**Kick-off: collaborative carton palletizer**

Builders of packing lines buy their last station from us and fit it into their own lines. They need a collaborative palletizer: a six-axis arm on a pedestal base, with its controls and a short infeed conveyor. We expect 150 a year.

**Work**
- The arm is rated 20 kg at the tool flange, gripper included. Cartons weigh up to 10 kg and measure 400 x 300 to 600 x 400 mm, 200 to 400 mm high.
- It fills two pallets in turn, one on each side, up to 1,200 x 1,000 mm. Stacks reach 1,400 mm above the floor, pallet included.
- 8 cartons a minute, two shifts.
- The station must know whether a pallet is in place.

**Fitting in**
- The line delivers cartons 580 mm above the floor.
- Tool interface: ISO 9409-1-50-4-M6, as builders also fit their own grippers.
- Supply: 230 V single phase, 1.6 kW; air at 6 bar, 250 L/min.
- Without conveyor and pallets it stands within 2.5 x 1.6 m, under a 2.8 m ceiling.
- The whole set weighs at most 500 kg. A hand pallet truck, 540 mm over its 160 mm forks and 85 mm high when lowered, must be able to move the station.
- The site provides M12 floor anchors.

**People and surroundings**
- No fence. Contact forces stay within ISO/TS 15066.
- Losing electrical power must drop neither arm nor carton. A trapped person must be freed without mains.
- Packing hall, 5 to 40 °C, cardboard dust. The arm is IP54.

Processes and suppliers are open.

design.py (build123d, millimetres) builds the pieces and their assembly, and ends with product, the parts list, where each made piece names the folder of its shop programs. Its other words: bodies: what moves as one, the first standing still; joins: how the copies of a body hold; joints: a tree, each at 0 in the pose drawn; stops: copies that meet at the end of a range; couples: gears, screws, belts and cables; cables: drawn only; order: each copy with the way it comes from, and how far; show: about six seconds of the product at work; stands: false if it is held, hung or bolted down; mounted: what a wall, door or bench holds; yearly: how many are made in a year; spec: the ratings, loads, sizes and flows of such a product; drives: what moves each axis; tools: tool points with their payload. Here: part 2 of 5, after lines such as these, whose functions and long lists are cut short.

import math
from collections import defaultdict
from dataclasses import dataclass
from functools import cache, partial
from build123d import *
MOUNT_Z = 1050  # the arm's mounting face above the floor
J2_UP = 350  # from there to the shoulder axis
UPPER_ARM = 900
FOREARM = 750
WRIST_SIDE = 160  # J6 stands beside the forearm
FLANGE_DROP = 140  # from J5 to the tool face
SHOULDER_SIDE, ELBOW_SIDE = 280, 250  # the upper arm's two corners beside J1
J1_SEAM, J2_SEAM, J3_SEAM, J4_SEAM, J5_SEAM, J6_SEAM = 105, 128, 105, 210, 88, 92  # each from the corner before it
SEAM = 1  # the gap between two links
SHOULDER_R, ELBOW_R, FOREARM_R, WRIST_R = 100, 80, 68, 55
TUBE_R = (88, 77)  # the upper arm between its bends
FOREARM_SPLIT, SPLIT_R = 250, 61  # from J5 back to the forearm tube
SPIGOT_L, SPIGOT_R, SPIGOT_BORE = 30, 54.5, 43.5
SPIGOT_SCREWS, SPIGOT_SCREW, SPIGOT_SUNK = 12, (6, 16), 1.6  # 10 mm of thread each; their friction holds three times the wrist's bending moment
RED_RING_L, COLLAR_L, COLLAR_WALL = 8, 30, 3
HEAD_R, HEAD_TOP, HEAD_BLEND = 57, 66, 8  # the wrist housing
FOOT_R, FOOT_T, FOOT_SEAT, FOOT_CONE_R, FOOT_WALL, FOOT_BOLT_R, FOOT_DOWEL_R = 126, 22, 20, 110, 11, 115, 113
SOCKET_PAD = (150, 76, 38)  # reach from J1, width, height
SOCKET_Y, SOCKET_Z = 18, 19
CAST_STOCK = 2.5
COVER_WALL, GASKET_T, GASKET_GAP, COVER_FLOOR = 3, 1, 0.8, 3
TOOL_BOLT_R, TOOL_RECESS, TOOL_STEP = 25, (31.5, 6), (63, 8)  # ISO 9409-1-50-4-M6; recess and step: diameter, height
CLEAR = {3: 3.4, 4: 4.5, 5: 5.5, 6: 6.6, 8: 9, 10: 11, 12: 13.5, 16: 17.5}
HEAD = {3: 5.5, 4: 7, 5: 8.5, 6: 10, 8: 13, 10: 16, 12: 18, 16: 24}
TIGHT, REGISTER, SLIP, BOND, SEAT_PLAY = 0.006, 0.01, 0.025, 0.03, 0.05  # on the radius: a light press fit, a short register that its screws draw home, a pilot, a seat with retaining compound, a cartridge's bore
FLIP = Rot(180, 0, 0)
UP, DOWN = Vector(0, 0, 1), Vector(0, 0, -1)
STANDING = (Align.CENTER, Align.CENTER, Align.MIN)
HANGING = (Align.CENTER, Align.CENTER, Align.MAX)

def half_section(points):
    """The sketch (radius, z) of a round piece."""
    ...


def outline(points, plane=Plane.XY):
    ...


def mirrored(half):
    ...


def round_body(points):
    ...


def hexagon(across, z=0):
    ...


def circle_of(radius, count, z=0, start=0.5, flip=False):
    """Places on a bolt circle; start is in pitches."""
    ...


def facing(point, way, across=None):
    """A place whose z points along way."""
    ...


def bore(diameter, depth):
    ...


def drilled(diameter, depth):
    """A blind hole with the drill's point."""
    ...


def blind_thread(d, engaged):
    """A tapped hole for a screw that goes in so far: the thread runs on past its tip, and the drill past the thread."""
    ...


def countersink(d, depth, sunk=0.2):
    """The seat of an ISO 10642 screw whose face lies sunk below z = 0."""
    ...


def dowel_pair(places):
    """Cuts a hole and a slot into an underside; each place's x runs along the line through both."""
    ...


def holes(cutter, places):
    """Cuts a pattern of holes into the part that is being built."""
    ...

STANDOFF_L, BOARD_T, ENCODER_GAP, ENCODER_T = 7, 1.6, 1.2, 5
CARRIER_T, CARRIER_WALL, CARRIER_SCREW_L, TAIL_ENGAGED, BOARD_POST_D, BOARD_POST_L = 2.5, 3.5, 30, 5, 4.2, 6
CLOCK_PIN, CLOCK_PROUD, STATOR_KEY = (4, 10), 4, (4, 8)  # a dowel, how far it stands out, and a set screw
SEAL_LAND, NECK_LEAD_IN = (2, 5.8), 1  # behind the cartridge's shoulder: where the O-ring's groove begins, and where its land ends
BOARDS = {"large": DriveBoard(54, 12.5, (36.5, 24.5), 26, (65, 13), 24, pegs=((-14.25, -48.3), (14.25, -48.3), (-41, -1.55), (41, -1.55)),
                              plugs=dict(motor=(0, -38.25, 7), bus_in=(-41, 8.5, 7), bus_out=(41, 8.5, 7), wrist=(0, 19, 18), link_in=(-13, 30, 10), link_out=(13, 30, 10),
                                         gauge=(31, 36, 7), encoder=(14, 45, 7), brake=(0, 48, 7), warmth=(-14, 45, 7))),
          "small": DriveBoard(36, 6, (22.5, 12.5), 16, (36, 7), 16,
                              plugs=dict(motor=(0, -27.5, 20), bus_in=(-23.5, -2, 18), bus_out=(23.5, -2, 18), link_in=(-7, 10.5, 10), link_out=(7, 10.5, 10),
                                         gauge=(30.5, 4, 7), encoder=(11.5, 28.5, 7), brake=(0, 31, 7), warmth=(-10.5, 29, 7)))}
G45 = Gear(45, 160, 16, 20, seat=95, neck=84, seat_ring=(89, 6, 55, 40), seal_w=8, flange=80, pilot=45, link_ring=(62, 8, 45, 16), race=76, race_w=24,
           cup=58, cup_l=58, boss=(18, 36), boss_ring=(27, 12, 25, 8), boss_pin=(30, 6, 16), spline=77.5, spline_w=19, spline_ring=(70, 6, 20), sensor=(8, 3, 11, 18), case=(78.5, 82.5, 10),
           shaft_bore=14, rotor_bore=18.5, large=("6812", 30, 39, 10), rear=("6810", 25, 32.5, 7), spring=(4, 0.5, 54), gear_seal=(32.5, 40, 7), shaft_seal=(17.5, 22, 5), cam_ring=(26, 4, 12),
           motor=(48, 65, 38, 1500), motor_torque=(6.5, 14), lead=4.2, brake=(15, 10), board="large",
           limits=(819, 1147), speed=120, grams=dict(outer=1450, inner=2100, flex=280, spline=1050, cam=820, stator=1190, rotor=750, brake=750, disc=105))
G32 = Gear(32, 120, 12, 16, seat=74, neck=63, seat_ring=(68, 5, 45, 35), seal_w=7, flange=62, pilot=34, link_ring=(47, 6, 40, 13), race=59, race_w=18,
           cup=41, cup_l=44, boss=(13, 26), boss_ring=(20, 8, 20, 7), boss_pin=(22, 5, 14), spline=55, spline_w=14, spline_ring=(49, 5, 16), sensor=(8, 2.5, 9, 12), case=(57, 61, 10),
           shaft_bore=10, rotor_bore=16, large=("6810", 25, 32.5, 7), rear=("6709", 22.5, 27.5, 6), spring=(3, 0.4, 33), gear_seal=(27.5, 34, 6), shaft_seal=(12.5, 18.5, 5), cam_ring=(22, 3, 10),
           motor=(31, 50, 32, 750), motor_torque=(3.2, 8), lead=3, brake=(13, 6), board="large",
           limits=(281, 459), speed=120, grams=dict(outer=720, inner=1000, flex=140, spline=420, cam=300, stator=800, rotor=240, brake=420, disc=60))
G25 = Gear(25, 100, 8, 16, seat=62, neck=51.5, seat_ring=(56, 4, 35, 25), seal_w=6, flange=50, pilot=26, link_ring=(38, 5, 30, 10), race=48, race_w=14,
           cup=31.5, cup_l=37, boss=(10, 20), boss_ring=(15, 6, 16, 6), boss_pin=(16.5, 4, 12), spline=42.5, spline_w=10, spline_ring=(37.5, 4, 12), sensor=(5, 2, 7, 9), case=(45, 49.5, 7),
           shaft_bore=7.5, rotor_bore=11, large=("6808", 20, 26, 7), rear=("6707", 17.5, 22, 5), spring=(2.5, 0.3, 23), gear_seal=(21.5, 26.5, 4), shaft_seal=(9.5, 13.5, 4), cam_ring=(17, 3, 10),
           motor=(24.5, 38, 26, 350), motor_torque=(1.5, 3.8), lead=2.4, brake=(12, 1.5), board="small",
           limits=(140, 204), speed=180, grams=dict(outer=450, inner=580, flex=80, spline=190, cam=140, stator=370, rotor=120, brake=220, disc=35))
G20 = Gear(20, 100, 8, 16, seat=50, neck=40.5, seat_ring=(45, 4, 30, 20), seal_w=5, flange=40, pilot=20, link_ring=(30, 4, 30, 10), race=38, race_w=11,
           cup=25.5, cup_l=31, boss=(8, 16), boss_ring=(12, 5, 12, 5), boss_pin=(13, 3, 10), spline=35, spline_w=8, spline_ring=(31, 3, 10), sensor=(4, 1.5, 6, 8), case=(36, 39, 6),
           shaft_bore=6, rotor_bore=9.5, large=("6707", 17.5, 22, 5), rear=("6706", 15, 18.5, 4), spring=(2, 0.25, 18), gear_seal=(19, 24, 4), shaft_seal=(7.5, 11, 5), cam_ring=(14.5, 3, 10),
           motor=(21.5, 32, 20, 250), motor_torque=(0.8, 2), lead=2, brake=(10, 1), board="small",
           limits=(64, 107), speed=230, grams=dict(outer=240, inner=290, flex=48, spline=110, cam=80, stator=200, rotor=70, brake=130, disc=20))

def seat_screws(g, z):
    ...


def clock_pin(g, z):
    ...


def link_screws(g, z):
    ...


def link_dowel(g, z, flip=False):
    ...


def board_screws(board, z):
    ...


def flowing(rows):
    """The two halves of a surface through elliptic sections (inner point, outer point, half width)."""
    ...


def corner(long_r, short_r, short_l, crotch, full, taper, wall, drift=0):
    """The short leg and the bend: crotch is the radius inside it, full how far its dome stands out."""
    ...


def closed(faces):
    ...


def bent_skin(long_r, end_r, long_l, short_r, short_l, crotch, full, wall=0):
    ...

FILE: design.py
@cache
def upper_arm_skin(wall=0):
    low, high, side = 20, 16, SHOULDER_SIDE - ELBOW_SIDE
    start, end = SHOULDER_R + low, UPPER_ARM - ELBOW_R - high
    taper, drift = (TUBE_R[1] - TUBE_R[0]) / (end - start), side / (end - start)
    tube = flowing([((x, y + r - wall), (x, y - r + wall), r - wall) for x, y, r in ((start, 0, TUBE_R[0]), (end, side, TUBE_R[1]))])
    top = [Pos(UPPER_ARM, side) * Rot(0, 180, 0) * face for face in corner(TUBE_R[1], ELBOW_R, ELBOW_SIDE - J3_SEAM, high, 0.7, -taper, wall, -drift)]
    return closed(corner(TUBE_R[0], SHOULDER_R, SHOULDER_SIDE - J2_SEAM, low, 0.85, taper, wall, drift) + tube + top)


@cache
def wrist_head_skin(wall=0):
    with BuildPart() as head:
        with Locations(facing((wall - HEAD_TOP, 0, 0), (1, 0, 0), (0, -1, 0))):
            Cylinder(HEAD_R - wall, HEAD_TOP - wall + J6_SEAM, align=STANDING)
        with Locations(facing((0, 0, 0), (0, 1, 0), (1, 0, 0))):
            Cylinder(WRIST_R - 1 - wall * 1.5, WRIST_SIDE - J5_SEAM - SEAM, align=STANDING)
        if not wall:
            fillet([e for e in head.edges() if e.geom_type == GeomType.BSPLINE], HEAD_BLEND)
        fillet(head.edges().filter_by(GeomType.CIRCLE).group_by(Axis.X)[0], 2.5)
    return head.solid()


@dataclass(frozen=True)
class Cover:
    """A cover is what lies beyond a slanted plane, which leaves the skin at tip (x, y) and leans by angle toward the far side (way)."""
    name: str
    tip: tuple
    angle: float
    way: int = -1
    screw: int = 4
    count: int = 8
    inset: float = 2
    reach: float = 400

    @property
    def plane(self):
        s, c = math.sin(math.radians(self.angle)), math.cos(math.radians(self.angle))
        return Plane((*self.tip, 0), x_dir=(self.way * c, s, 0), z_dir=(self.way * s, -c, 0))

    def beyond(self, lift=0):
        return self.plane.location * Solid.make_box(self.reach + 30, 300, 200, Plane((-30, -150, lift)))


@dataclass(frozen=True, eq=False)
class Link:
    skin: object  # wall -> solid
    wall: float
    seats: tuple  # (place, gear, skin radius): bores that take a cartridge
    flanges: tuple  # the same for flanges that are screwed to a cartridge's output
    covers: tuple


SHOULDER = Link(partial(bent_skin, SHOULDER_R, SHOULDER_R, J2_UP - J1_SEAM, SHOULDER_R, J2_SEAM - SEAM, 20, 0.66), 6,
                ((facing((J2_UP - J1_SEAM, 0, 0), (-1, 0, 0)), G45, SHOULDER_R),), ((facing((0, J2_SEAM, 0), (0, 1, 0)), G45, SHOULDER_R),),
                (Cover("Shoulder", (118, -SHOULDER_R), 26),))
UPPER = Link(upper_arm_skin, 6,
             ((facing((0, SHOULDER_SIDE - J2_SEAM, 0), (0, -1, 0)), G45, SHOULDER_R), (facing((UPPER_ARM, SHOULDER_SIDE - J3_SEAM, 0), (0, -1, 0), DOWN), G32, ELBOW_R)), (),
             (Cover("Lower arm", (135, -87), 24), Cover("Top arm", (UPPER_ARM - 135, -49), 24, way=1, count=10)))
ELBOW = Link(partial(bent_skin, 71, FOREARM_R, J4_SEAM, ELBOW_R, J3_SEAM - SEAM, 26, 0.45), 5.5,
             ((facing((J4_SEAM, 0, 0), (-1, 0, 0)), G25, FOREARM_R),), ((facing((0, J3_SEAM, 0), (0, 1, 0)), G32, ELBOW_R),),
             (Cover("Elbow", (100, -71), 26, inset=1),))
WRIST_BEND = Link(partial(bent_skin, 56, SPLIT_R, FOREARM_SPLIT, WRIST_R, J5_SEAM, 14, 0.85), 5,
                  ((facing((0, J5_SEAM, 0), (0, -1, 0)), G20, WRIST_R),), (),
                  (Cover("Forearm", (150, -58), 19, screw=3, count=10, inset=1.5),))
WRIST_HEAD = Link(wrist_head_skin, 5,
                  ((facing((J6_SEAM, 0, 0), (-1, 0, 0)), G20, HEAD_R),), ((facing((0, WRIST_SIDE - J5_SEAM, 0), (0, 1, 0)), G20, WRIST_R - 1),),
                  (Cover("Wrist", (44, -HEAD_R), 41, screw=3, count=6, inset=3),))
BOSS_L, COVER_SCREW_L = {3: 11, 4: 14}, {3: 10, 4: 12}


def seat_liner(g, r):
    """The thick ring that carries a cartridge's bore, shoulder and neck, as it is cast."""
    seat, neck, shoulder = (size - CAST_STOCK for size in (g.seat, g.neck, g.shoulder))
    return round_body([(seat, -1), (seat, shoulder), (neck, shoulder), (neck, g.neck_end - CAST_STOCK), (g.neck + 3, g.neck_end + 3), (r - 2.5, g.neck_end + 7), (r - 2.5, -1)])


def screw_pad(g):
    return g.link_ring[0] + HEAD[g.link_ring[1]] / 2 + 1


def flange_liner(g, r, stock=0):
    """The inner flange, with a raised pad under the screw heads; with stock, as it is cast."""
    pad, back = screw_pad(g), -SEAM - g.link_ring[3]
    return round_body([(g.pilot - stock, 0), (r - 2.5, 0), (r - 2.5, back - 3), (r - 10, back + 1.4), (pad + 2, back + 1), (pad - stock / 2, back - stock), (g.pilot - stock, back - stock)])


@cache
def cover_screws(link, cover):
    """Evenly spaced round the opening, just inside the wall; in the cover's plane."""
    plane = cover.plane
    sheet = plane.location * Face(Wire.make_polygon([(-30, 0.01), (cover.reach, 0.01), (cover.reach, 150), (-30, 150)]))
    half = max(Compound(link.skin(link.wall).intersect(sheet)).faces(), key=lambda f: f.area)
    rim = Wire([e for e in plane.to_local_coords(half).edges() if e.position_at(0.5).Y > 0.1])
    places = []
    for k in range(cover.count // 2):
        share = (k + 0.5) / (cover.count // 2)
        point, along = rim.position_at(share), rim.tangent_at(share)
        inward = Vector(-along.Y, along.X) * (1 if along.X > 0 else -1) * -cover.inset
        places += [Pos(round(2 * (point + inward).X) / 2, side * round(2 * (point + inward).Y) / 2) for side in (1, -1)]
    return places


@cache
def link_room(link, stock=0):
    """The hollow of a link, round its liners and the bosses of its covers."""
    with BuildPart() as room:
        add(link.skin(link.wall))
        add([at * seat_liner(g, r) for at, g, r in link.seats] + [at * flange_liner(g, r, stock) for at, g, r in link.flanges], mode=Mode.SUBTRACT)
        for cover in link.covers:
            r, deep = cover.screw + 2, BOSS_L[cover.screw]
            holes(round_body([(0, 3), (r, 3), (r, -deep, 2), (0, -deep)]), [cover.plane.location * at for at in cover_screws(link, cover)])
    return max(room.solids(), key=lambda s: s.volume)


def mouth_chamfer(radius, size):
    return round_body([(0, 0), (radius + size, 0), (radius - 0.5, size + 0.5), (0, size + 0.5)])


@cache
def make_link(link):
    with BuildPart() as casting:
        add(link.skin(0))
        add(link_room(link), mode=Mode.SUBTRACT)
        for at, g, _ in link.seats:
            r = g.seat + SEAT_PLAY
            holes(round_body([(0, 0), (r + 0.6, 0), (r, 0.6), (r, g.shoulder), (g.neck, g.shoulder, NECK_LEAD_IN), (g.neck, g.neck_end + 0.5), (0, g.neck_end + 0.5)]), [at])
            holes(drilled(CLOCK_PIN[0] + 0.2, CLOCK_PROUD + 1), [at * clock_pin(g, g.shoulder) * FLIP])
            holes(blind_thread(g.seat_ring[1], g.seat_engaged), [at * p for p in seat_screws(g, g.shoulder)])
        for at, g, r in link.flanges:
            holes(mouth_chamfer(g.pilot, 0.6), [at * Pos(0, 0, -SEAM) * FLIP])
            holes(bore(CLEAR[g.link_ring[1]], g.link_ring[3]), [at * p for p in circle_of(g.link_ring[0], g.count, -SEAM)])
            holes(bore(g.dowel[0] + 0.02, g.dowel[0] + 1), [at * p for p in link_dowel(g, -SEAM)])
        for cover in link.covers:
            add(cover.beyond(), mode=Mode.SUBTRACT)
            holes(blind_thread(cover.screw, COVER_SCREW_L[cover.screw] - COVER_FLOOR - GASKET_GAP), [cover.plane.location * at for at in cover_screws(link, cover)])
    return casting.part


def make_shoulder():
    return make_link(SHOULDER)


def make_upper_arm():
    return make_link(UPPER)


def make_elbow():
    return make_link(ELBOW)


def make_wrist_housing():
    return make_link(WRIST_HEAD)


SPIGOT, PLATE_SCREW_L = facing((FOREARM_SPLIT, 0, 0), (1, 0, 0)), 8


def spigot_screws(radius):
    return [Rot(0, 0, 360 * k / SPIGOT_SCREWS) * facing((radius, 0, SPIGOT_L / 2), (1, 0, 0)) for k in range(SPIGOT_SCREWS)]


def spigot_body(stock=0):
    return round_body([(SPIGOT_BORE, -10), (SPLIT_R - 3, -24), (SPLIT_R - 3, 0), (SPIGOT_R - SLIP + stock, 0), (SPIGOT_R - SLIP + stock, SPIGOT_L + stock, 0.8), (SPIGOT_BORE, SPIGOT_L + stock)])


@cache
def make_wrist_bend():
    with BuildPart() as casting:
        add(make_link(WRIST_BEND))
        add(SPIGOT * spigot_body())
        holes(bore(SPIGOT_SCREW[0], SPIGOT_R - SPIGOT_BORE + 2), [SPIGOT * at for at in spigot_screws(SPIGOT_R + 1)])
        holes(blind_thread(3, PLATE_SCREW_L - CARRIER_T), [SPIGOT * at for at in plate_screws(SPIGOT_L)])
    return casting.part


def plate_screws(z):
    return circle_of((SPIGOT_R + SPIGOT_BORE) / 2, 4, z)


@cache
def make_board_plate():
    """The dome over J5 is too low for plugs, so its drive board lies on this plate, on the spigot's end inside the forearm tube"""
    board = BOARDS[G20.board]
    with BuildPart() as plate:
        with BuildSketch():
            Circle(SPIGOT_R - 0.3)
            Circle(board.hole + 3, mode=Mode.SUBTRACT)
            with Locations((0, board.radius + 15), (0, -board.radius - 15)):
                RectangleRounded(26, 36, 5, mode=Mode.SUBTRACT)
        extrude(amount=CARRIER_T)
        holes(bore(CLEAR[3], CARRIER_T), plate_screws(CARRIER_T))
        holes(bore(BOARD_POST_D, CARRIER_T), board_screws(G20.board, CARRIER_T))
    return plate.part


@cache
def make_cover(link, cover):
    """In the frame of its plane."""
    local, places = cover.plane.location.inverse(), cover_screws(link, cover)
    with BuildPart() as room:
        add(local * link.skin(COVER_WALL))
        holes(bore(HEAD[cover.screw] + 6.5, 80), [at * Pos(0, 0, 79) for at in places])
    with BuildPart() as shell:
        add(local * link.skin(0))
        add(local * cover.beyond(GASKET_GAP), mode=Mode.INTERSECT)
        add(room.part, mode=Mode.SUBTRACT)
        holes(bore(CLEAR[cover.screw], 10), [at * Pos(0, 0, 9) for at in places])
        holes(bore(HEAD[cover.screw] + 0.8, 100), [at * Pos(0, 0, GASKET_GAP + COVER_FLOOR + 100) for at in places])
    return shell.part


@cache
def make_gasket(link, cover):
    rim = max(make_link(link).faces().filter_by(cover.plane), key=lambda f: f.area)
    with BuildPart() as gasket:
        extrude(Pos(0, 0, GASKET_GAP) * cover.plane.to_local_coords(rim), GASKET_T, dir=DOWN)
        holes(bore(cover.screw + 0.2, 3), [at * Pos(0, 0, 2) for at in cover_screws(link, cover)])
    return gasket.part


# The forearm tube and its rings are drawn from the J4 seam, with +z toward the wrist.
TUBE_END = FOREARM - J4_SEAM - FOREARM_SPLIT
COLLAR_END = SEAM + RED_RING_L + COLLAR_L
COLLAR_SEAT = FOREARM_R - COLLAR_WALL


def forearm_tube_room(stock=0):
    """The cored inside, from the wrist end to the pilot."""
    g, floor = G25, SEAM + G25.link_ring[3]
    return [(SPIGOT_R - stock, TUBE_END - SPIGOT_L - 7 + 2 * stock), (SPLIT_R - 4, TUBE_END - SPIGOT_L - 12), (FOREARM_R - 5.5, COLLAR_END + 14), (COLLAR_SEAT - 5, COLLAR_END + 4),
            (COLLAR_SEAT - 5, floor + 10), (COLLAR_SEAT - 14, floor - 1), (screw_pad(g) + 2, floor - 1),
            (screw_pad(g) - stock / 2, floor + stock), (g.pilot - stock, floor + stock)]


def forearm_tube_profile():
    return [(G25.pilot, SEAM, 0.6), (COLLAR_SEAT - SLIP, SEAM, 0.5), (COLLAR_SEAT - SLIP, COLLAR_END), (FOREARM_R, COLLAR_END, 0.4), (SPLIT_R, TUBE_END, 0.3), (SPIGOT_R, TUBE_END, 0.6), *forearm_tube_room()]


def tube_screws(sunk=0):
    return [Pos(0, 0, TUBE_END) * FLIP * at for at in spigot_screws(SPLIT_R + 1 - sunk)]


@cache
def make_forearm_tube():
    g = G25
    with BuildPart() as tube:
        revolve(half_section(forearm_tube_profile()), Axis.Z)
        holes(bore(CLEAR[g.link_ring[1]], g.link_ring[3]), link_screws(g, SEAM))
        holes(bore(g.dowel[0] + 0.02, g.dowel[0] + 1), link_dowel(g, SEAM, flip=True))
        holes(countersink(SPIGOT_SCREW[0], 10, SPIGOT_SUNK), tube_screws())
    return tube.part


def trim_ring_profile(start, end):
    return [(COLLAR_SEAT, start), (FOREARM_R, start, 0.4), (FOREARM_R, end, 0.4), (COLLAR_SEAT, end, 0.4)]


RED_RING, COLLAR = trim_ring_profile(SEAM, SEAM + RED_RING_L), trim_ring_profile(SEAM + RED_RING_L, COLLAR_END)


@cache
def make_red_ring():
    with BuildPart() as ring:
        revolve(half_section(RED_RING), Axis.Z)
    return ring.part


@cache
def make_forearm_collar():
    with BuildPart() as ring:
        revolve(half_section(COLLAR), Axis.Z)
    return ring.part


# The foot stands on z = 0, its sockets toward +x.
FOOT_TOP = J1_SEAM - SEAM
FOOT_BOLTS = circle_of(FOOT_BOLT_R, 4, FOOT_SEAT)
FOOT_DOWELS = circle_of(FOOT_DOWEL_R, 2)
SOCKETS = [facing((SOCKET_PAD[0], side * SOCKET_Y, SOCKET_Z), (1, 0, 0)) for side in (-1, 1)]
SOCKET_THREADS, SOCKET_PITCH = (25, 16), 1.5  # power and signal: the plugs on their leads pass the holes
SCOOP_D = 21


def foot_room(stock=0):
    """The cored inside, from the top to the sole."""
    g, under, inner = G45, FOOT_TOP - G45.link_ring[3], FOOT_CONE_R - FOOT_WALL
    return [(g.pilot - stock, FOOT_TOP + stock), (g.pilot - stock, under - stock), (screw_pad(g) - stock / 2, under - stock), (screw_pad(g) + 2, under + 1), (SHOULDER_R - FOOT_WALL + 2, under + 1, 6), (inner, FOOT_T), (inner, -stock)]


def foot_body(stock=0):
    """As cast; with stock on its top, its sole, its pilot, its screw pad and the sockets' face."""
    top, inner = FOOT_TOP + stock, FOOT_CONE_R - FOOT_WALL
    slope = (FOOT_CONE_R - SHOULDER_R) / (FOOT_TOP - FOOT_T)
    with BuildPart() as body:
        revolve(half_section([(FOOT_R + 0.03 * stock, -stock), (FOOT_R - 0.03 * FOOT_T, FOOT_T, 1.5), (FOOT_CONE_R, FOOT_T, 2), (SHOULDER_R - slope * stock, top), *foot_room(stock)]), Axis.Z)
        reach, half, height = SOCKET_PAD[0] + stock, SOCKET_PAD[1] / 2, SOCKET_PAD[2]
        pad = [outline([(inner + 1, -w), (x, -w), (x, w), (inner + 1, w)], Plane.XY.offset(z)) for x, w, z in ((reach + 0.5 * stock, half + 0.03 * stock, -stock), (reach, half - 0.03 * height, height))]
        loft(pad)
    return body.part


@cache
def make_foot():
    g = G45
    with BuildPart() as foot:
        add(foot_body())
        holes(mouth_chamfer(g.pilot, 0.6), [Pos(0, 0, FOOT_TOP) * FLIP])
        holes(bore(CLEAR[8], g.link_ring[3]), circle_of(g.link_ring[0], g.count, FOOT_TOP))
        holes(bore(g.dowel[0] + 0.02, g.dowel[0] + 1), link_dowel(g, FOOT_TOP))
        holes(bore(SCOOP_D, FOOT_TOP), [at * Pos(0, 0, FOOT_TOP) for at in FOOT_BOLTS])
        holes(bore(CLEAR[12], FOOT_SEAT), FOOT_BOLTS)
        dowel_pair(FOOT_DOWELS)
        for at, d in zip(SOCKETS, SOCKET_THREADS):
            holes(round_body([(0, 0), (d / 2, 0), (d / 2, -14), ((d - SOCKET_PITCH) / 2, -14), ((d - SOCKET_PITCH) / 2, -60), (0, -60)]), [at])
    return foot.part


@cache
def make_arm_connector(d):
    """A panel socket on a thread of that size, with its plug."""
    r, inner = max(10, d / 2 - 1), d / 2 - 2.5
    with BuildPart() as plug:
        revolve(half_section([(inner, -10), (d / 2, -10), (d / 2, 0), (r, 0), (r, 10), (r + 2.5, 10, 1), (r + 2.5, 28, 1), (r, 28), (r, 50, 1), (r - 2, 50), (r - 3, 66), (r - 4.5, 66), (r - 4.5, 4), (inner, 4)]), Axis.Z)
        extrude(hexagon(max(22, d + 2)), 4, dir=UP)
        Cylinder(inner, 4, align=STANDING, mode=Mode.SUBTRACT)
    return plug.part


# The tool flange is drawn from the J6 seam, with +z toward the tool.
TOOL_FACE = FLANGE_DROP - J6_SEAM
TOOL_POCKET, TOOL_BOARD_R, TOOL_BOARD_SCREW_R = 32, 18, 14
TOOL_BOLTS = circle_of(TOOL_BOLT_R, 4, TOOL_FACE)
TOOL_SOCKET = facing((-WRIST_R, 0, 14), (-1, 0, 0))
FLUTE_D, FLUTE_L = 12, 38
FLUTES = circle_of(WRIST_R + FLUTE_D / 2 - 1.5, 8, TOOL_FACE)

def tool_flange_profile():
    return [(0, TOOL_POCKET), (G20.pilot, TOOL_POCKET), (G20.pilot, SEAM, 0.6), (WRIST_R, SEAM, 0.6), (WRIST_R, TOOL_FACE - TOOL_STEP[1], 1.5),
            (TOOL_STEP[0] / 2, TOOL_FACE - TOOL_STEP[1]), (TOOL_STEP[0] / 2, TOOL_FACE, 0.5), (TOOL_RECESS[0] / 2, TOOL_FACE, 0.5),
            (TOOL_RECESS[0] / 2, TOOL_FACE - TOOL_RECESS[1]), (0, TOOL_FACE - TOOL_RECESS[1])]


def tool_board_screws(z):
    return circle_of(TOOL_BOARD_SCREW_R, 2, z, start=0.5, flip=True)


@cache
def make_tool_flange():
    g, seat = G20, SEAM + G20.link_ring[3] + 20
    with BuildPart() as flange:
        revolve(half_section(tool_flange_profile()), Axis.Z)
        holes(bore(CLEAR[4], TOOL_FACE), circle_of(g.link_ring[0], g.count, TOOL_FACE))
        holes(bore(7.5, TOOL_FACE - seat), circle_of(g.link_ring[0], g.count, TOOL_FACE))
        holes(bore(g.dowel[0] + 0.02, g.dowel[0] + 1), link_dowel(g, SEAM, flip=True))
        holes(blind_thread(6, 10), TOOL_BOLTS)
        holes(bore(FLUTE_D, FLUTE_L), FLUTES)
        holes(bore(5.98, 7), [Pos(TOOL_BOLT_R, 0, TOOL_FACE)])
        holes(blind_thread(3, 5), tool_board_screws(TOOL_POCKET))
        holes(round_body([(0, 1), (4, 1), (4, -9), (3.4, -9), (3.4, G20.pilot - WRIST_R - 1), (0, G20.pilot - WRIST_R - 1)]), [TOOL_SOCKET])
    return flange.part


@cache
def make_tool_socket():
    """An M8 socket under its cap."""
    with BuildPart() as socket:
        revolve(half_section([(0, -6), (4, -6), (4, 0), (5.5, 0), (5.5, 6, 0.6), (0, 6)]), Axis.Z)
    return socket.part


@cache
def make_tool_board():
    with BuildPart() as pcb:
        Cylinder(TOOL_BOARD_R, BOARD_T, align=STANDING)
        holes(bore(3.2, BOARD_T), circle_of(TOOL_BOARD_SCREW_R, 2, BOARD_T, start=0.5))
    return pcb.part


# ================================================================ base and column
BASE_L, BASE_W, BASE_H = 1300, 700, 210
PLATE_T, FLOOR_T, FRAME_T, DECK_T, PAD_T = 6, 10, 8, 6, 25
FORK_W, FORK_H, FORK_X = 288, 97, 224
FRAME_TOP, INNER_L, INNER_W = BASE_H - DECK_T, BASE_L - 2 * PLATE_T, BASE_W - 2 * PLATE_T
LEDGE, CROSSBAR_X = 25, 195
RADAR_HOLES = [(x + side * 67, 114) for x in (-505, 0, 445) for side in (-1, 1)]
SIDE_WINDOW = (-502, 36, 155, 44)  # middle, height, size
SIDE_CELL = (-490, 325)
BEAM_SPAN, BEAM_W, BEAM_H, BEAM_WALL, BEAM_CORNER, BEAM_ROOT_T, BEAM_CAP_T = 2260, 50, 160, 4, 6, 10, 3
BEAM_X, BEAM_L = (BEAM_W - BASE_L) / 2, (BEAM_SPAN - BASE_W) / 2 - BEAM_ROOT_T - BEAM_CAP_T
BEAM_BOLTS, BEAM_ANCHORS, BEAM_WINDOW = (40, 120), (280, 660), (50, 36, 84, 42)  # the window faces a Euro pallet's corner block
VENT_Y, VENT_Z, VENT, SMALL_VENT = 200, 110, 150, 110
COLUMN_X, COLUMN_Y, COLUMN_WALL, COLUMN_CORNER, COLUMN_PLATE_T = 150, 200, 6, 10, 20
PAD_TOP = FORK_H + PLATE_T + PAD_T
COLUMN_FOOT = (320, 380)
COLUMN_BOLTS = [(x, y) for x in (-125, 0, 125) for y in (-150, 0, 150) if x or y]
COLUMN_BOTTOM = PAD_TOP + COLUMN_PLATE_T
COLUMN_L = MOUNT_Z - 2 * COLUMN_PLATE_T - COLUMN_BOTTOM
COLUMN_GROMMET = (45, 985)
TOP_SPIGOT, TOP_CLAMP_R = (95, 5), 72  # the middle of the top plate is left standing when its seat is milled
TOP_BOLT_R, TOP_BOLTS, TOP_HOLE_R = 58, 6, 35  # the top plate is machined by itself, then doweled and bolted to the column's head
TOP_DOWELS = [(-TOP_BOLT_R, 0), (TOP_BOLT_R, 0)]
DECK_SCREWS = [(x, side * 332) for x in (40, 330, 620) for side in (-1, 1)] + [(CROSSBAR_X, -216), (CROSSBAR_X, 216), (632, 0)]
COLUMN_COVER, COVER_SEAM, COVER_LEDGE = (2 * CROSSBAR_X, 430, 30), 0.8, 15  # flush in the deck, in two halves, over the column's bolts
COLUMN_COVER_SCREWS = [(side * x, y) for x, y in ((CROSSBAR_X - 9, 125), (100, COLUMN_COVER[1] / 2 - 9)) for side in (-1, 1)]
PULL, LAMP, AIR_INLET, CONDUIT_HOLE, CABLE_HOLE, SPARE_HOLE = (-400, 262, 110, 34), (598, 298), (40, 270), (125, 256), (265, 150), (604, 0)
BASE_EARTH = (30, 245)
# The air units stand on a panel behind the far louvre, which pulls off by hand: there they are read, set, drained and changed
AIR_PANEL_X, AIR_PANEL, AIR_TONGUE, AIR_LINE_Z = 560, (130, 170), 60, 128
AIR_UNITS = {"Filter regulator": ([Pos(28, AIR_LINE_Z)], 4, [(-27, 14), (27, 14)]),  # places on the panel, thread, screws
             "Vacuum valve": ([Pos(-28, AIR_LINE_Z)], 4, [(0, -28), (0, 28)]),
             "Vacuum switch": ([Pos(-45, 68), Pos(-11, 68)], 3, [(-11, -11), (11, 11)])}
REGULATOR, VALVE, SWITCH, PORT_OFF = (40, 40, 43), (40, 42, 45), (30, 30, 25), 23  # their bodies; the tubes' distance from the panel
POST_HOLE, BEAM_HOLE, FRONT_HOLE = 16.5, 11, (200, 60, 20)  # for cables; the conveyor's leave by the front (y, z, diameter), clear of both pallets
TRIM_T, WINDOW_FRAME, HATCH = 3, (179, 62), (38, 110)
FRAME_SCREWS, HATCH_SCREWS = ([(a * (length / 2 - 6), b * (width / 2 - 8)) for a in (-1, 1) for b in (-1, 1)] for length, width in (WINDOW_FRAME, HATCH))
CONDUIT_D, CELL_SCREW, CELL_THREAD = 32, 14, 12
CELL, CELL_FRONT_SCREWS = (48, 20, 36), [(-19, 17), (19, 17)]
CELL_TAB, CELL_LIFT = (60, 40), 8


def plain_plate(length, width, thickness):
    with BuildPart() as plate:
        Box(length, width, thickness, align=STANDING)
    return plate.part


def at_points(points, z):
    return [Pos(x, y, z) for x, y in points]


@cache
def make_base_side():
    with BuildPart() as side:
        with BuildSketch():
            Rectangle(BASE_L, FRAME_TOP, align=(Align.CENTER, Align.MIN))
            with Locations((-FORK_X, 0), (FORK_X, 0)):
                RectangleRounded(FORK_W, 2 * FORK_H, PLATE_T, mode=Mode.SUBTRACT)
            with Locations(SIDE_WINDOW[:2]):
                RectangleRounded(*SIDE_WINDOW[2:], 3, mode=Mode.SUBTRACT)
            with Locations(*RADAR_HOLES):
                Circle(4.5, mode=Mode.SUBTRACT)
            with Locations(*[(BEAM_X, z) for z in BEAM_BOLTS]):
                Circle(CLEAR[10] / 2, mode=Mode.SUBTRACT)
            with Locations((BEAM_X, BEAM_H / 2)):
                Circle(BEAM_HOLE / 2, mode=Mode.SUBTRACT)
        extrude(amount=PLATE_T)
        holes(bore(3, PLATE_T), [Pos(*SIDE_WINDOW[:2]) * at for at in at_points(FRAME_SCREWS, PLATE_T)])
    return side.part


@cache
def make_window_frame():
    with BuildPart() as frame:
        with BuildSketch():
            RectangleRounded(*WINDOW_FRAME, 3)
            RectangleRounded(*SIDE_WINDOW[2:], 3, mode=Mode.SUBTRACT)
        extrude(amount=TRIM_T)
        holes(countersink(3, TRIM_T, sunk=0.1), at_points(FRAME_SCREWS, TRIM_T))
    return frame.part


@cache
def make_deck_hatch():
    with BuildPart() as hatch:
        add(end_plate(*HATCH, TRIM_T, 3))
        holes(countersink(3, TRIM_T, sunk=0.1), at_points(HATCH_SCREWS, TRIM_T))
    return hatch.part


@cache
def make_base_front():
    y, z, size = FRONT_HOLE
    with BuildPart() as plate:
        Box(INNER_W, FRAME_TOP, PLATE_T, align=STANDING)
        holes(bore(size, PLATE_T), [Pos(y, z - FRAME_TOP / 2, PLATE_T)])
    return plate.part


@cache
def make_base_rear():
    with BuildPart() as plate:
        Box(INNER_W, FRAME_TOP, PLATE_T, align=STANDING)
        with GridLocations(2 * VENT_Y, 1, 2, 1), Locations((0, VENT_Z - FRAME_TOP / 2)):
            Box(VENT - 25, VENT - 25, 3 * PLATE_T, mode=Mode.SUBTRACT)
    return plate.part


def folded(points, thickness, radius):
    """The section of a sheet whose inside follows these corners, turning left."""
    inner = Wire.make_polygon(points, close=False)
    normals = [Vector(b[1] - a[1], a[0] - b[0]).normalized() for a, b in zip(points, points[1:])]
    shifts = [normals[0], *((a + b) / (1 + a.dot(b)) for a, b in zip(normals, normals[1:])), normals[-1]]
    outer = [Vector(p) + s * thickness for p, s in zip(points, shifts)]
    face = Face(Wire.make_polygon([*inner.positions([0]), *points[1:], *outer[::-1]]))
    for corners, r in ((outer[1:-1], radius + thickness), (points[1:-1], radius)):
        face = face.fillet_2d(r, [v for v in face.vertices() if any((Vector(v) - Vector(c)).length < 1e-6 for c in corners)])
    return face


@cache
def make_fork_tunnel():
    with BuildPart() as tunnel:
        extrude(folded([(FORK_W / 2, 0), (FORK_W / 2, FORK_H), (-FORK_W / 2, FORK_H), (-FORK_W / 2, 0)], PLATE_T, 8), INNER_W / 2, both=True)
    return tunnel.part


END_FLOOR_L = INNER_L / 2 - FORK_X - FORK_W / 2 - PLATE_T
END_FLOOR_X = INNER_L / 2 - END_FLOOR_L / 2


@cache
def make_front_floor():
    return plain_plate(END_FLOOR_L, INNER_W, FLOOR_T)


@cache
def make_rear_floor():
    with BuildPart() as floor:
        add(make_front_floor())
        with Locations((AIR_PANEL_X - FLOOR_T / 2 - END_FLOOR_X, VENT_Y)):
            Box(FLOOR_T, AIR_TONGUE + 0.6, FLOOR_T, align=STANDING, mode=Mode.SUBTRACT)  # the air panel stands against one side, and the gap takes the weld
    return floor.part


@cache
def make_air_panel():
    """x across the station, y up from the ground; its tongue stands in the rear floor."""
    width, top = AIR_PANEL
    with BuildPart() as panel:
        extrude(outline(mirrored([(AIR_TONGUE / 2, 2), (AIR_TONGUE / 2, FLOOR_T), (width / 2, FLOOR_T), (width / 2, top, 8)])), PLATE_T, dir=UP)
        for at, d, screws in AIR_UNITS.values():
            holes(bore(d, PLATE_T), [p * screw for p in at for screw in at_points(screws, PLATE_T)])
    return panel.part


@cache
def make_cell_tab():
    with BuildPart() as tab:
        Box(*CELL_TAB, PLATE_T, align=(Align.CENTER, Align.MIN, Align.MIN))
        holes(bore(4, PLATE_T), [Pos(x, CELL_LIFT + z, PLATE_T) for x, z in CELL_FRONT_SCREWS])
    return tab.part


@cache
def make_middle_floor():
    return plain_plate(2 * FORK_X - FORK_W - 2 * PLATE_T, INNER_W, FLOOR_T)


@cache
def make_column_pad():
    with BuildPart() as pad:
        Box(COLUMN_FOOT[0] + 20, INNER_W, PAD_T, align=STANDING)
        holes(bore(16, PAD_T), at_points(COLUMN_BOLTS, PAD_T))
        holes(blind_thread(5, 9), at_points([BASE_EARTH], PAD_T))
    return pad.part


@cache
def make_top_frame():
    end, edge, bar, half = INNER_L / 2 - LEDGE, INNER_W / 2 - LEDGE, COVER_LEDGE, COLUMN_COVER[1] / 2
    windows = [(CROSSBAR_X + bar, end, -edge, edge), (bar - CROSSBAR_X, CROSSBAR_X - bar, half + bar, edge)]
    with BuildPart() as frame:
        with BuildSketch():
            Rectangle(INNER_L, INNER_W)
            RectangleRounded(2 * (CROSSBAR_X - bar), 2 * (half - bar), 6, mode=Mode.SUBTRACT)
            for x0, x1, y0, y1 in windows:
                with Locations(*[(side * (x0 + x1) / 2, side * (y0 + y1) / 2) for side in (-1, 1)]):
                    RectangleRounded(x1 - x0, y1 - y0, 6, mode=Mode.SUBTRACT)
        extrude(amount=FRAME_T)
        holes(bore(5, FRAME_T), at_points([(side * x, y) for x, y in DECK_SCREWS for side in (-1, 1)], FRAME_T))
        holes(bore(4, FRAME_T), at_points([(x, side * y) for x, y in COLUMN_COVER_SCREWS for side in (-1, 1)], FRAME_T))
    return frame.part


def deck_half(side):
    """The half of the deck on that side of the column, with its screws."""
    with BuildPart() as deck:
        with BuildSketch():
            with Locations((side * (BASE_L / 4 + 0.25), 0)):
                Rectangle(BASE_L / 2 - 0.5, BASE_W)
            RectangleRounded(*COLUMN_COVER, mode=Mode.SUBTRACT)
        extrude(amount=DECK_T)
        holes(countersink(5, DECK_T, sunk=0.1), at_points([(side * x, y) for x, y in DECK_SCREWS], DECK_T))
    return deck.part


@cache
def make_column_cover():
    """The half on +y."""
    length, width, corner_r = COLUMN_COVER
    with BuildPart() as cover:
        with BuildSketch():
            RectangleRounded(length - 2 * COVER_SEAM, width - 2 * COVER_SEAM, corner_r - COVER_SEAM)
            RectangleRounded(COLUMN_X + 3, COLUMN_Y + 3, COLUMN_CORNER, mode=Mode.SUBTRACT)
            with Locations((0, COVER_SEAM / 2)):
                Rectangle(length, width, align=(Align.CENTER, Align.MAX), mode=Mode.SUBTRACT)
        extrude(amount=DECK_T)
        holes(countersink(4, DECK_T, sunk=0.1), at_points(COLUMN_COVER_SCREWS, DECK_T))
    return cover.part


@cache
def make_front_deck():
    with BuildPart() as deck:
        add(deck_half(-1))
        with Locations(*[(PULL[0], side * PULL[1]) for side in (-1, 1)]):
            Box(PULL[2] - 10, PULL[3] - 10, 3 * DECK_T, mode=Mode.SUBTRACT)
    return deck.part


@cache
def make_rear_deck():
    with BuildPart() as deck:
        add(deck_half(1))
        holes(bore(16.5, DECK_T), at_points([(LAMP[0], -LAMP[1]), LAMP, AIR_INLET], DECK_T))
        holes(bore(POST_HOLE, DECK_T), [Pos(POST_X, 0, DECK_T)])
        holes(bore(CONDUIT_D + 8, DECK_T), at_points([CONDUIT_HOLE, CABLE_HOLE], DECK_T))
        holes(bore(25, DECK_T), at_points([SPARE_HOLE], DECK_T))
        holes(bore(3, DECK_T), [Pos(*SPARE_HOLE) * at for at in at_points(HATCH_SCREWS, DECK_T)])
        holes(bore(CLEAR[8], DECK_T), at_points([(POST_X + x, y) for x, y in POST_SCREWS], DECK_T))
        holes(bore(CLEAR[6], DECK_T), at_points(BOX_FEET, DECK_T))
    return deck.part


@cache
def make_floor_bracket():
    with BuildPart() as bracket:
        with BuildSketch() as shape:
            Rectangle(75, 85, align=(Align.MIN, Align.CENTER))
            fillet(shape.vertices().group_by(Axis.X)[-1], 10)
            with Locations((42, 0)):
                SlotOverall(28, 14, mode=Mode.SUBTRACT)
        extrude(amount=FLOOR_T)
    return bracket.part


def box_tube(width, height, wall, corner_r, length):
    """Along +z from z = 0."""
    with BuildPart() as tube:
        with BuildSketch():
            RectangleRounded(width, height, corner_r)
            RectangleRounded(width - 2 * wall, height - 2 * wall, corner_r - wall, mode=Mode.SUBTRACT)
        extrude(amount=length)
    return tube.part


@cache
def make_stop_beam():
    along, up, length, height = BEAM_WINDOW
    with BuildPart() as beam:
        add(box_tube(BEAM_W, BEAM_H, BEAM_WALL, BEAM_CORNER, BEAM_L))
        with BuildSketch(Plane.YZ):
            with Locations((up - BEAM_H / 2, along)):
                RectangleRounded(height, length, 6)
        extrude(amount=BEAM_W, both=True, mode=Mode.SUBTRACT)
        holes(bore(14, BEAM_WALL), [facing((0, side * BEAM_H / 2, z), (0, side, 0)) for z in BEAM_ANCHORS for side in (-1, 1)])
    return beam.part


def end_plate(width, height, thickness, corner_r):
    with BuildPart() as plate:
        with BuildSketch():
            RectangleRounded(width, height, corner_r)
        extrude(amount=thickness)
    return plate.part


@cache
def make_beam_root():
    with BuildPart() as plate:
        add(end_plate(BEAM_W, BEAM_H, BEAM_ROOT_T, BEAM_CORNER))
        holes(bore(10, BEAM_ROOT_T), at_points([(0, z - BEAM_H / 2) for z in BEAM_BOLTS], BEAM_ROOT_T))
        holes(bore(BEAM_HOLE + 4, BEAM_ROOT_T), [Pos(0, 0, BEAM_ROOT_T)])
    return plate.part


@cache
def make_beam_cap():
    return end_plate(BEAM_W, BEAM_H, BEAM_CAP_T, BEAM_CORNER)


@cache
def make_column():
    with BuildPart() as column:
        add(box_tube(COLUMN_X, COLUMN_Y, COLUMN_WALL, COLUMN_CORNER, COLUMN_L))
        holes(bore(25, COLUMN_WALL), [facing((COLUMN_X / 2, COLUMN_GROMMET[0], COLUMN_GROMMET[1] - COLUMN_BOTTOM), (1, 0, 0))])
    return column.part


@cache
def make_column_foot():
    with BuildPart() as plate:
        add(end_plate(*COLUMN_FOOT, COLUMN_PLATE_T, 12))
        holes(bore(CLEAR[16] + 0.5, COLUMN_PLATE_T), at_points(COLUMN_BOLTS, COLUMN_PLATE_T))
        holes(bore(100, COLUMN_PLATE_T), [Pos(0, 0, COLUMN_PLATE_T)])
    return plate.part


@cache
def make_column_head():
    with BuildPart() as plate:
        add(end_plate(COLUMN_X, COLUMN_Y, COLUMN_PLATE_T, COLUMN_CORNER))
        holes(bore(2 * TOP_HOLE_R, COLUMN_PLATE_T), [Pos(0, 0, COLUMN_PLATE_T)])
        holes(bore(12, COLUMN_PLATE_T), circle_of(TOP_BOLT_R, TOP_BOLTS, COLUMN_PLATE_T))
        holes(bore(7.98, 10.5), at_points(TOP_DOWELS, COLUMN_PLATE_T))
    return plate.part


@cache
def make_column_top():
    spigot, top = TOP_SPIGOT[0], COLUMN_PLATE_T + TOP_SPIGOT[1]
    with BuildPart() as plate:
        revolve(half_section([(TOP_HOLE_R, 0), (FOOT_R, 0), (FOOT_R, COLUMN_PLATE_T), (spigot, COLUMN_PLATE_T), (spigot, top), (TOP_HOLE_R, top)]), Axis.Z)
        holes(bore(CLEAR[6], top), circle_of(TOP_CLAMP_R, 4, top))
        holes(bore(CLEAR[12], top), circle_of(TOP_BOLT_R, TOP_BOLTS, top))
        dowel_pair(at_points(TOP_DOWELS, 0))
        holes(bore(12, COLUMN_PLATE_T), circle_of(FOOT_BOLT_R, 4, COLUMN_PLATE_T))
        holes(bore(7.98, 10.5), [at * Pos(0, 0, COLUMN_PLATE_T) for at in FOOT_DOWELS])
    return plate.part


def add_snap_collar(length, width, sheet, depth, ramp=0):
    """A thin collar that goes through a cut-out in sheet below z = 0, with a barb on two sides; with a ramp behind them it pulls out again."""
    Box(length - 0.4, width - 0.4, depth, align=HANGING)
    Box(length - 3, width - 3, depth, align=HANGING, mode=Mode.SUBTRACT)
    barb = outline([(width / 2 - 0.3, 0.3 * ramp - sheet), (width / 2 + 0.5, -0.5 * ramp - sheet), (width / 2 - 0.3, -sheet - 4)], Plane.YZ)
    add([Rot(0, 0, turn) * Solid.extrude(Pos(-8) * barb, (16, 0, 0)) for turn in (0, 180)])


@cache
def make_vent(size, sheet):
    """A louvred filter grille; its face toward +z, its louvres along x."""
    pitch = 10
    count = int((size - 20) / pitch)
    with BuildPart() as vent:
        Box(size, size, 8, align=STANDING)
        chamfer(vent.edges().group_by(Axis.Z)[-1], 2)
        slit = outline([(-3.5, 8), (3.5, 8), (9, 0), (6, 0)], Plane.YZ)
        holes(Solid.extrude(Pos(15 - size / 2) * slit, (size - 30, 0, 0)), [Pos(0, pitch * (k - count / 2 + 0.5) - 2) for k in range(1, count - 1)])
        add_snap_collar(size - 25, size - 25, sheet, sheet + 8)
    return vent.part


@cache
def make_louvre():
    """A hooded grille for the base: its slats run over its whole width."""
    pitch, count = 12.5, 12
    slat = outline([(0, 2), (0, 11), (2, 11), (pitch, 3.5), (pitch, 2)], Plane.YZ.offset(-VENT / 2))
    with BuildPart() as louvre:
        Box(VENT, VENT, 2, align=STANDING)
        for k in range(count):
            extrude(Pos(0, pitch * (k - count / 2)) * slat, VENT, dir=(1, 0, 0))
        slit = outline([(-1, 4.5), (-1, 9), (1, 9), (7, 4.5), (7, 0), (2, 0), (2, 4.5)], Plane.YZ.offset(15 - VENT / 2))
        holes(Solid.extrude(slit, (VENT - 30, 0, 0)), [Pos(0, pitch * (k - count / 2)) for k in range(1, count - 1)])
        add_snap_collar(VENT - 25, VENT - 25, PLATE_T, PLATE_T + 8, ramp=1)
    return louvre.part


@cache
def make_filter_fan(size, sheet):
    """The same grille, with the fan's frame and motor behind it."""
    with BuildPart() as fan:
        add(make_vent(size, sheet))
        with Locations((0, 0, -sheet - 6)):
            Box(size - 27.6, size - 27.6, 25, align=HANGING)
            Cylinder(size / 2 - 17, 25, align=HANGING, mode=Mode.SUBTRACT)
            Cylinder(17, 25, align=HANGING)
        with Locations(*[Pos(0, 0, -sheet - 28) * Rot(0, 0, turn) for turn in (45, 135)]):
            Box(size - 30, 5, 3, align=HANGING)
    return fan.part


@cache
def make_pull():
    length, width = PULL[2:]
    with BuildPart() as pull:
        add(end_plate(length, width, 1.5, 4))
        Box(length - 13, width - 13, 6, mode=Mode.SUBTRACT)
        add_snap_collar(length - 10, width - 10, DECK_T, 16)
        with Locations((0, 0, -16)):
            Box(length - 10.4, width - 10.4, 1.2, align=STANDING)
    return pull.part


@cache
def make_grommet(hole, sheet, inside):
    r = hole / 2
    with BuildPart() as grommet:
        revolve(half_section([(inside / 2, 3), (r + 3, 3, 1.5), (r + 3, 0), (r, 0), (r, -sheet), (r + 0.8, -sheet), (r - 0.5, -sheet - 3), (inside / 2, -sheet - 3)]), Axis.Z)
    return grommet.part


@cache
def make_turned(*points):
    """A round bought part, from its half section."""
    with BuildPart() as part:
        revolve(half_section(list(points)), Axis.Z)
    return part.part


@cache
def make_ring_nut(d):
    with BuildPart() as nut:
        extrude(hexagon(d + 6), 5, dir=UP)
        Cylinder(d / 2, 5, align=STANDING, mode=Mode.SUBTRACT)
    return nut.part


LAMP_BASE = ((3, -15), (8, -15), (8, 0), (27, 0), (27, 12), (3, 12))
LAMP_LENS = ((0, 12), (27.5, 12), (27.5, 100), (26.5, 101), (27.5, 102), (27.5, 125, 4), (0, 125))


@cache
def make_air_inlet():
    """A bulkhead elbow with a push-in port and a ball valve."""
    with BuildPart() as inlet:
        revolve(half_section([(0, -18), (8, -18), (8, 0), (12, 0), (12, 8), (9, 8), (9, 48, 2), (0, 48)]), Axis.Z)
        with Locations(facing((0, 0, 36), (1, 0, 0))):
            Cylinder(10, 40, align=STANDING)
        holes(bore(10, 16), [facing((40, 0, 36), (1, 0, 0))])
        with Locations((-12, 0, 48)):
            Box(44, 9, 5, align=STANDING)
    return inlet.part


@cache
def make_valve():
    with BuildPart() as valve:
        Box(VALVE[0], 70, 15, align=STANDING)
        Box(*VALVE, align=STANDING)
        holes(bore(CLEAR[4], 15), at_points(AIR_UNITS["Vacuum valve"][2], 15))
    return valve.part


@cache
def make_filter_regulator():
    """Upright along y: drain, bowl, body with its gauge, and knob."""
    screws = AIR_UNITS["Filter regulator"][2]
    with BuildPart() as unit:
        Box(*REGULATOR, align=STANDING)
        with Locations((0, screws[0][1])):
            Box(66, 12, 3, align=STANDING)
        add(facing((0, 0, PORT_OFF), (0, 1, 0)) * round_body([(0, -90), (4, -90), (4, -80), (18, -80, 8), (18, 0), (11, 0), (11, 32), (14, 32), (14, 60, 2), (0, 60)]))
        Cylinder(14, REGULATOR[2] + 10, align=STANDING)
        holes(bore(CLEAR[4], 3), at_points(screws, 3))
    return unit.part


@cache
def make_vacuum_switch():
    with BuildPart() as switch:
        Box(*SWITCH, align=STANDING)
        with Locations((0, 0, SWITCH[2])):
            Box(22, 10, 1, mode=Mode.SUBTRACT)  # its display
        holes(bore(CLEAR[3], SWITCH[2]), at_points(AIR_UNITS["Vacuum switch"][2], SWITCH[2]))
    return switch.part


CELL_HOLES = at_points([(-CELL_SCREW, 0), (CELL_SCREW, 0)], 0)
CELL_FACE_HOLES = [facing((x, -CELL[1] / 2, z), (0, -1, 0)) for x, z in CELL_FRONT_SCREWS]


@cache
def make_photocell():
    """It stands on z = 0 and looks toward -y."""
    with BuildPart() as cell:
        Box(*CELL, align=STANDING)
        fillet(cell.edges().filter_by(Axis.Y).group_by(Axis.Z)[-1], 5)
        holes(bore(12, 1), [facing((x, -CELL[1] / 2, 24), (0, -1, 0)) for x in (-9, 9)])
        holes(bore(CLEAR[4], CELL[1]), CELL_FACE_HOLES)
        holes(bore(4, CELL_THREAD), [at * FLIP for at in CELL_HOLES])
    return cell.part


# ================================================================ button post
POST_X, POST_TOP, POST_SECTION, POST_FOOT_T = 253, 895, (50, 80, 2, 4), 10
POST_SCREWS = [(x, y) for x in (-12, 12) for y in (-26, 26)]
POST_L = POST_TOP - BASE_H - POST_FOOT_T - POST_SECTION[0] / 2  # to the middle of the mitre
PANEL_X, PANEL = 450, (90, 310, 62)
PANEL_T, LID_T, BUTTON_PITCH = 1.5, 2, 58
POST_ARM_L = PANEL_X - PANEL[0] / 2 - POST_X
LID_SCREW_Z, PILOT_HOLE = 14, 3.3  # for 4.2 mm tapping screws
TRAY_HOLE = facing((-PANEL[0] / 2, 0, -POST_SECTION[0] / 2), (-1, 0, 0))


def mitred_tube(length):
    with BuildPart() as tube:
        add(box_tube(*POST_SECTION, length + POST_SECTION[0]))
        split(bisect_by=Plane((0, 0, length), z_dir=(1, 0, 1)), keep=Keep.BOTTOM)
    return tube.part


@cache
def make_post():
    return mitred_tube(POST_L)


@cache
def make_post_arm():
    return mitred_tube(POST_ARM_L)


@cache
def make_post_foot():
    with BuildPart() as plate:
        add(end_plate(*POST_SECTION[:2], POST_FOOT_T, POST_SECTION[3]))
        holes(bore(8, POST_FOOT_T), at_points(POST_SCREWS, POST_FOOT_T))
        holes(bore(POST_HOLE + 7.5, POST_FOOT_T), [Pos(0, 0, POST_FOOT_T)])
    return plate.part


@cache
def make_button_box():
    """A tray, open below, with its top at z = 0."""
    x, y, drop, t = PANEL[0] / 2 - PANEL_T, PANEL[1] / 2 - PANEL_T, -PANEL[2], PANEL_T
    with BuildPart() as tray:
        extrude(Plane.XZ * folded([(x, drop), (x, -t), (-x, -t), (-x, drop)], t, t), y - t - 0.3, both=True)
        extrude(Plane.YZ * folded([(y, drop), (y, -t), (-y, -t), (-y, drop)], t, t), x - t - 0.3, both=True)
        holes(bore(22.5, t), [Pos(0, k * BUTTON_PITCH) for k in range(-2, 3)])
        holes(bore(20, t), [TRAY_HOLE])
        holes(bore(CLEAR[4], t), [facing((0, side * (y + t), drop + LID_SCREW_Z), (0, side, 0)) for side in (-1, 1)])
    return tray.part


@cache
def make_button_lid():
    y = PANEL[1] / 2 - PANEL_T - LID_T
    with BuildPart() as lid:
        extrude(Plane.YZ * folded([(-y, 22), (-y, LID_T), (y, LID_T), (y, 22)], LID_T, LID_T), PANEL[0] / 2 - PANEL_T - 0.5, both=True)
        holes(bore(PILOT_HOLE, LID_T), [facing((0, side * (y + LID_T), LID_SCREW_Z), (0, side, 0)) for side in (-1, 1)])
    return lid.part


STEM = ((0, -38), (10, -38), (10, -14), (11, -14), (11, 0))  # a 22 mm panel unit with its contacts
PUSH_BUTTON = (*STEM, (15, 0), (15, 9, 1.5), (11.5, 9), (11.5, 7.5), (0, 7.5))
STOP_BUTTON = (*STEM, (14, 0), (14, 14), (9, 14), (9, 22), (19, 22), (19, 33, 5), (0, 34))


@cache
def make_selector():
    with BuildPart() as switch:
        revolve(half_section([*STEM, (15, 0), (15, 9, 1.5), (0, 9)]), Axis.Z)
        with Locations((0, 0, 9)):
            Box(26, 8, 18, align=STANDING)
    return switch.part


@cache
def make_stop_guard():
    with BuildPart() as guard:
        revolve(half_section([(11.2, 0), (26, 0, 2), (28, 44), (25.5, 44), (24, 2), (11.2, 2)]), Axis.Z)
        with Locations(facing((0, 0, 44), (1, 0, 0))):
            Cylinder(17, 70, mode=Mode.SUBTRACT)
    return guard.part


# ================================================================ control box
# Its pieces are drawn with x across the station, y up and z toward the door.
BOX_BACK, BOX_DEPTH, BOX_W, BOX_H, BOX_R, BOX_T, PANEL_SHEET = 328, 228, 410, 346, 25, 1.5, 2
BOX_FOOT_H, DOOR_GAP, DOOR_RIM = 24, 2.5, 18
BOX_Z = BASE_H + BOX_FOOT_H + BOX_H / 2
BOX_FEET = [(BOX_BACK + x, y) for x in (32, 200) for y in (-160, 160)]
BOX_VENT = (95, 58)  # from the back, above the middle
HINGE_Y, HINGE_SCREWS = 100, [(x, y) for x in (-11, 11) for y in (-22, 22)]
HANDLE_X, HANDLE_Z, HANDLE_SCREWS = 130, 110, [(x, y) for x in (-12, 12) for y in (-50, 50)]
KNUCKLE_R, KNUCKLE_Z, DOOR_SWING = 4, 4.5, 100
LOCK = (165, 118)
LOCK_GRIP, CAM_T, KEEPER, SEAL_T = 35, 3, (20, 40, 3), 3.7  # the grip is from the door's face to the cam
PENDANT, PENDANT_Y, PENDANT_OFF = (280, 170, 42), 20, 30
BRACKET_SCREWS = [(x, y) for x in (-78, 78) for y in (-25, 25)]
BOX_GLANDS = [(x, -130) for x in (60, 98, 136, 174)]  # the arm's power, its signals, and two for the station's cables
RATING_PLATE = (95, -72, 100, 64)  # from the back, above the middle, size
MAINS_INLET = (50, -110)
PENDANT_GLAND = (150, -110)
# What the box holds: place on the back panel, size, grams
CONTACTOR = (45, 80, 90), 450, "safety contactor, two poles 48 V DC 50 A, one 24 V 10 A, one make and one mirror contact, coil 24 V"
CONTROLS = {"Drive supply": ((-150, 10), (60, 270, 130), 2600, "power supply 230 V to 48 V 2000 W"),
            "Controller": ((-26, 85), (180, 140, 70), 1800, "robot motion and safety controller 24 V 60 W, CANopen master 1 Mbit/s, 32 inputs and outputs"),
            "Brake relay": ((77, 85), (22, 100, 110), 180, "safety relay with two guided contacts in series, 48 V 3 A, coil 24 V"),
            "Brake pulser": ((101, 85), (22, 100, 110), 170, "two-channel safety pulse timer, 48 V 2 A, adjustable from 20 ms"),
            "Rescue supply": ((-35, -145), (140, 48, 110), 1100, "DC UPS with a fused NiMH battery 24 V 2 Ah, charger, thermistor and start input; outputs 24 V 5 A and twice 48 V 2 A"),
            "Brake chopper": ((142, 85), (55, 140, 100), 900, "brake chopper with resistor, switches at 54 V, 40 A peak, 100 W"),
            "Logic supply": ((-70, -65), (60, 100, 100), 700, "power supply 230 V to 24 V 240 W"),
            "Fuse block": ((-18, -55), (36, 80, 70), 160, "fuse block 80 V DC with four fuses: 40 A, 2 A, 2 A, 6 A"),
            "Contactor A": ((27, -55), *CONTACTOR), "Contactor B": ((76, -55), *CONTACTOR),
            "Inrush limiter": ((117, -55), (30, 80, 90), 220, "DC inrush limiter 48 V 50 A, 10 ohm with timed bypass"),
            "Breaker": ((156, -55), (40, 80, 75), 250, "two-pole circuit breaker 230 V C16 with mains filter")}


EARTH_STUDS, DOOR_STUD = {"mains": (183, -50), "base": (183, 20), "door": (-189, -20)}, (-114, 10)
LUG_T, LUG_L, LOCK_WASHER_T = 0.8, 18, 0.6


@cache
def make_earth_lug():
    """The ring lies on z = 0, its barrel points to -y."""
    with BuildPart() as lug:
        Cylinder(5, LUG_T, align=STANDING)
        with Locations((0, -LUG_L / 2)):
            Box(3, LUG_L, LUG_T, align=STANDING)
        with Locations(facing((0, -LUG_L, 2.4), (0, 1, 0))):
            Cylinder(2.3, 8, align=STANDING)
        holes(bore(5.3, LUG_T), [Pos(0, 0, LUG_T)])
    return lug.part


def unit_screws(size):
    return [Pos(0, side * (size[1] / 2 - 12)) * FLIP for side in (-1, 1)]


def box_band(length):
    """A strip rolled to the box's outline, with its seam below."""
    with BuildPart() as band:
        add(box_tube(BOX_W, BOX_H, BOX_T, BOX_R, length))
        with Locations((0, -BOX_H / 2, 0)):
            Box(0.4, 4 * BOX_T, length, align=STANDING, mode=Mode.SUBTRACT)
    return band.part


def box_hinges(z):
    return [facing((-BOX_W / 2, side * HINGE_Y, z), (-1, 0, 0)) for side in (-1, 1)]


BOX_HANDLES = [facing((side * HANDLE_X, BOX_H / 2, HANDLE_Z), (0, 1, 0), (-side, 0, 0)) for side in (-1, 1)]
BOX_VENT_AT = facing((-BOX_W / 2, BOX_VENT[1], BOX_VENT[0]), (-1, 0, 0))
BOX_INLET_AT, BOX_GLAND_AT = (facing((BOX_W / 2, up, along), (1, 0, 0)) for along, up in (MAINS_INLET, PENDANT_GLAND))


@cache
def make_box_shell():
    with BuildPart() as shell:
        add(box_band(BOX_DEPTH))
        holes(bore(PILOT_HOLE, BOX_T), [at * Pos(x, y) for at in box_hinges(BOX_DEPTH + DOOR_GAP / 2) for x, y in HINGE_SCREWS if x < 0])
        holes(bore(PILOT_HOLE, BOX_T), [at * Pos(x, y) for at in BOX_HANDLES for x, y in HANDLE_SCREWS])
        holes(bore(CLEAR[6], BOX_T), [facing((y, -BOX_H / 2, x - BOX_BACK - PANEL_SHEET), (0, -1, 0)) for x, y in BOX_FEET])
        holes(bore(22.5, BOX_T), [BOX_INLET_AT, BOX_GLAND_AT])
        with Locations(BOX_VENT_AT, Rot(0, 180, 0) * Pos(0, 0, -2 * BOX_VENT[0]) * BOX_VENT_AT):
            Box(SMALL_VENT - 25, SMALL_VENT - 25, 4 * BOX_T, mode=Mode.SUBTRACT)
    return shell.part


@cache
def make_box_back():
    with BuildPart() as panel:
        add(end_plate(BOX_W, BOX_H, PANEL_SHEET, BOX_R))
        holes(bore(CLEAR[4], PANEL_SHEET), [Pos(*place) * at for place, size, *_ in CONTROLS.values() for at in unit_screws(size)])
        holes(bore(22.5, PANEL_SHEET), at_points(BOX_GLANDS, PANEL_SHEET))
        holes(bore(CLEAR[5], PANEL_SHEET), at_points(EARTH_STUDS.values(), PANEL_SHEET))
    return panel.part


@cache
def make_door_rim():
    with BuildPart() as rim:
        add(box_band(DOOR_RIM))
        holes(bore(PILOT_HOLE, BOX_T), [at * Pos(x, y) for at in box_hinges(-DOOR_GAP / 2) for x, y in HINGE_SCREWS if x > 0])
    return rim.part


@cache
def make_door():
    with BuildPart() as door:
        add(end_plate(BOX_W, BOX_H, PANEL_SHEET, BOX_R))
        holes(bore(22.5, PANEL_SHEET), at_points([LOCK], PANEL_SHEET))
        holes(bore(CLEAR[4], PANEL_SHEET), at_points([(x, y + PENDANT_Y) for x, y in BRACKET_SCREWS], PANEL_SHEET))
        holes(bore(CLEAR[5], PANEL_SHEET), at_points([DOOR_STUD], PANEL_SHEET))
    return door.part


@cache
def make_door_seal():
    """It lies on the shell's front edge, z = 0, and is stuck to the wall inside."""
    with BuildPart() as seal:
        add(box_tube(BOX_W, BOX_H, BOX_T + 2, BOX_R, SEAL_T))
        add(Pos(0, 0, -7) * box_tube(BOX_W - 2 * BOX_T, BOX_H - 2 * BOX_T, 2, BOX_R - BOX_T, 7))
    return seal.part


@cache
def make_lock_keeper():
    return plain_plate(*KEEPER)
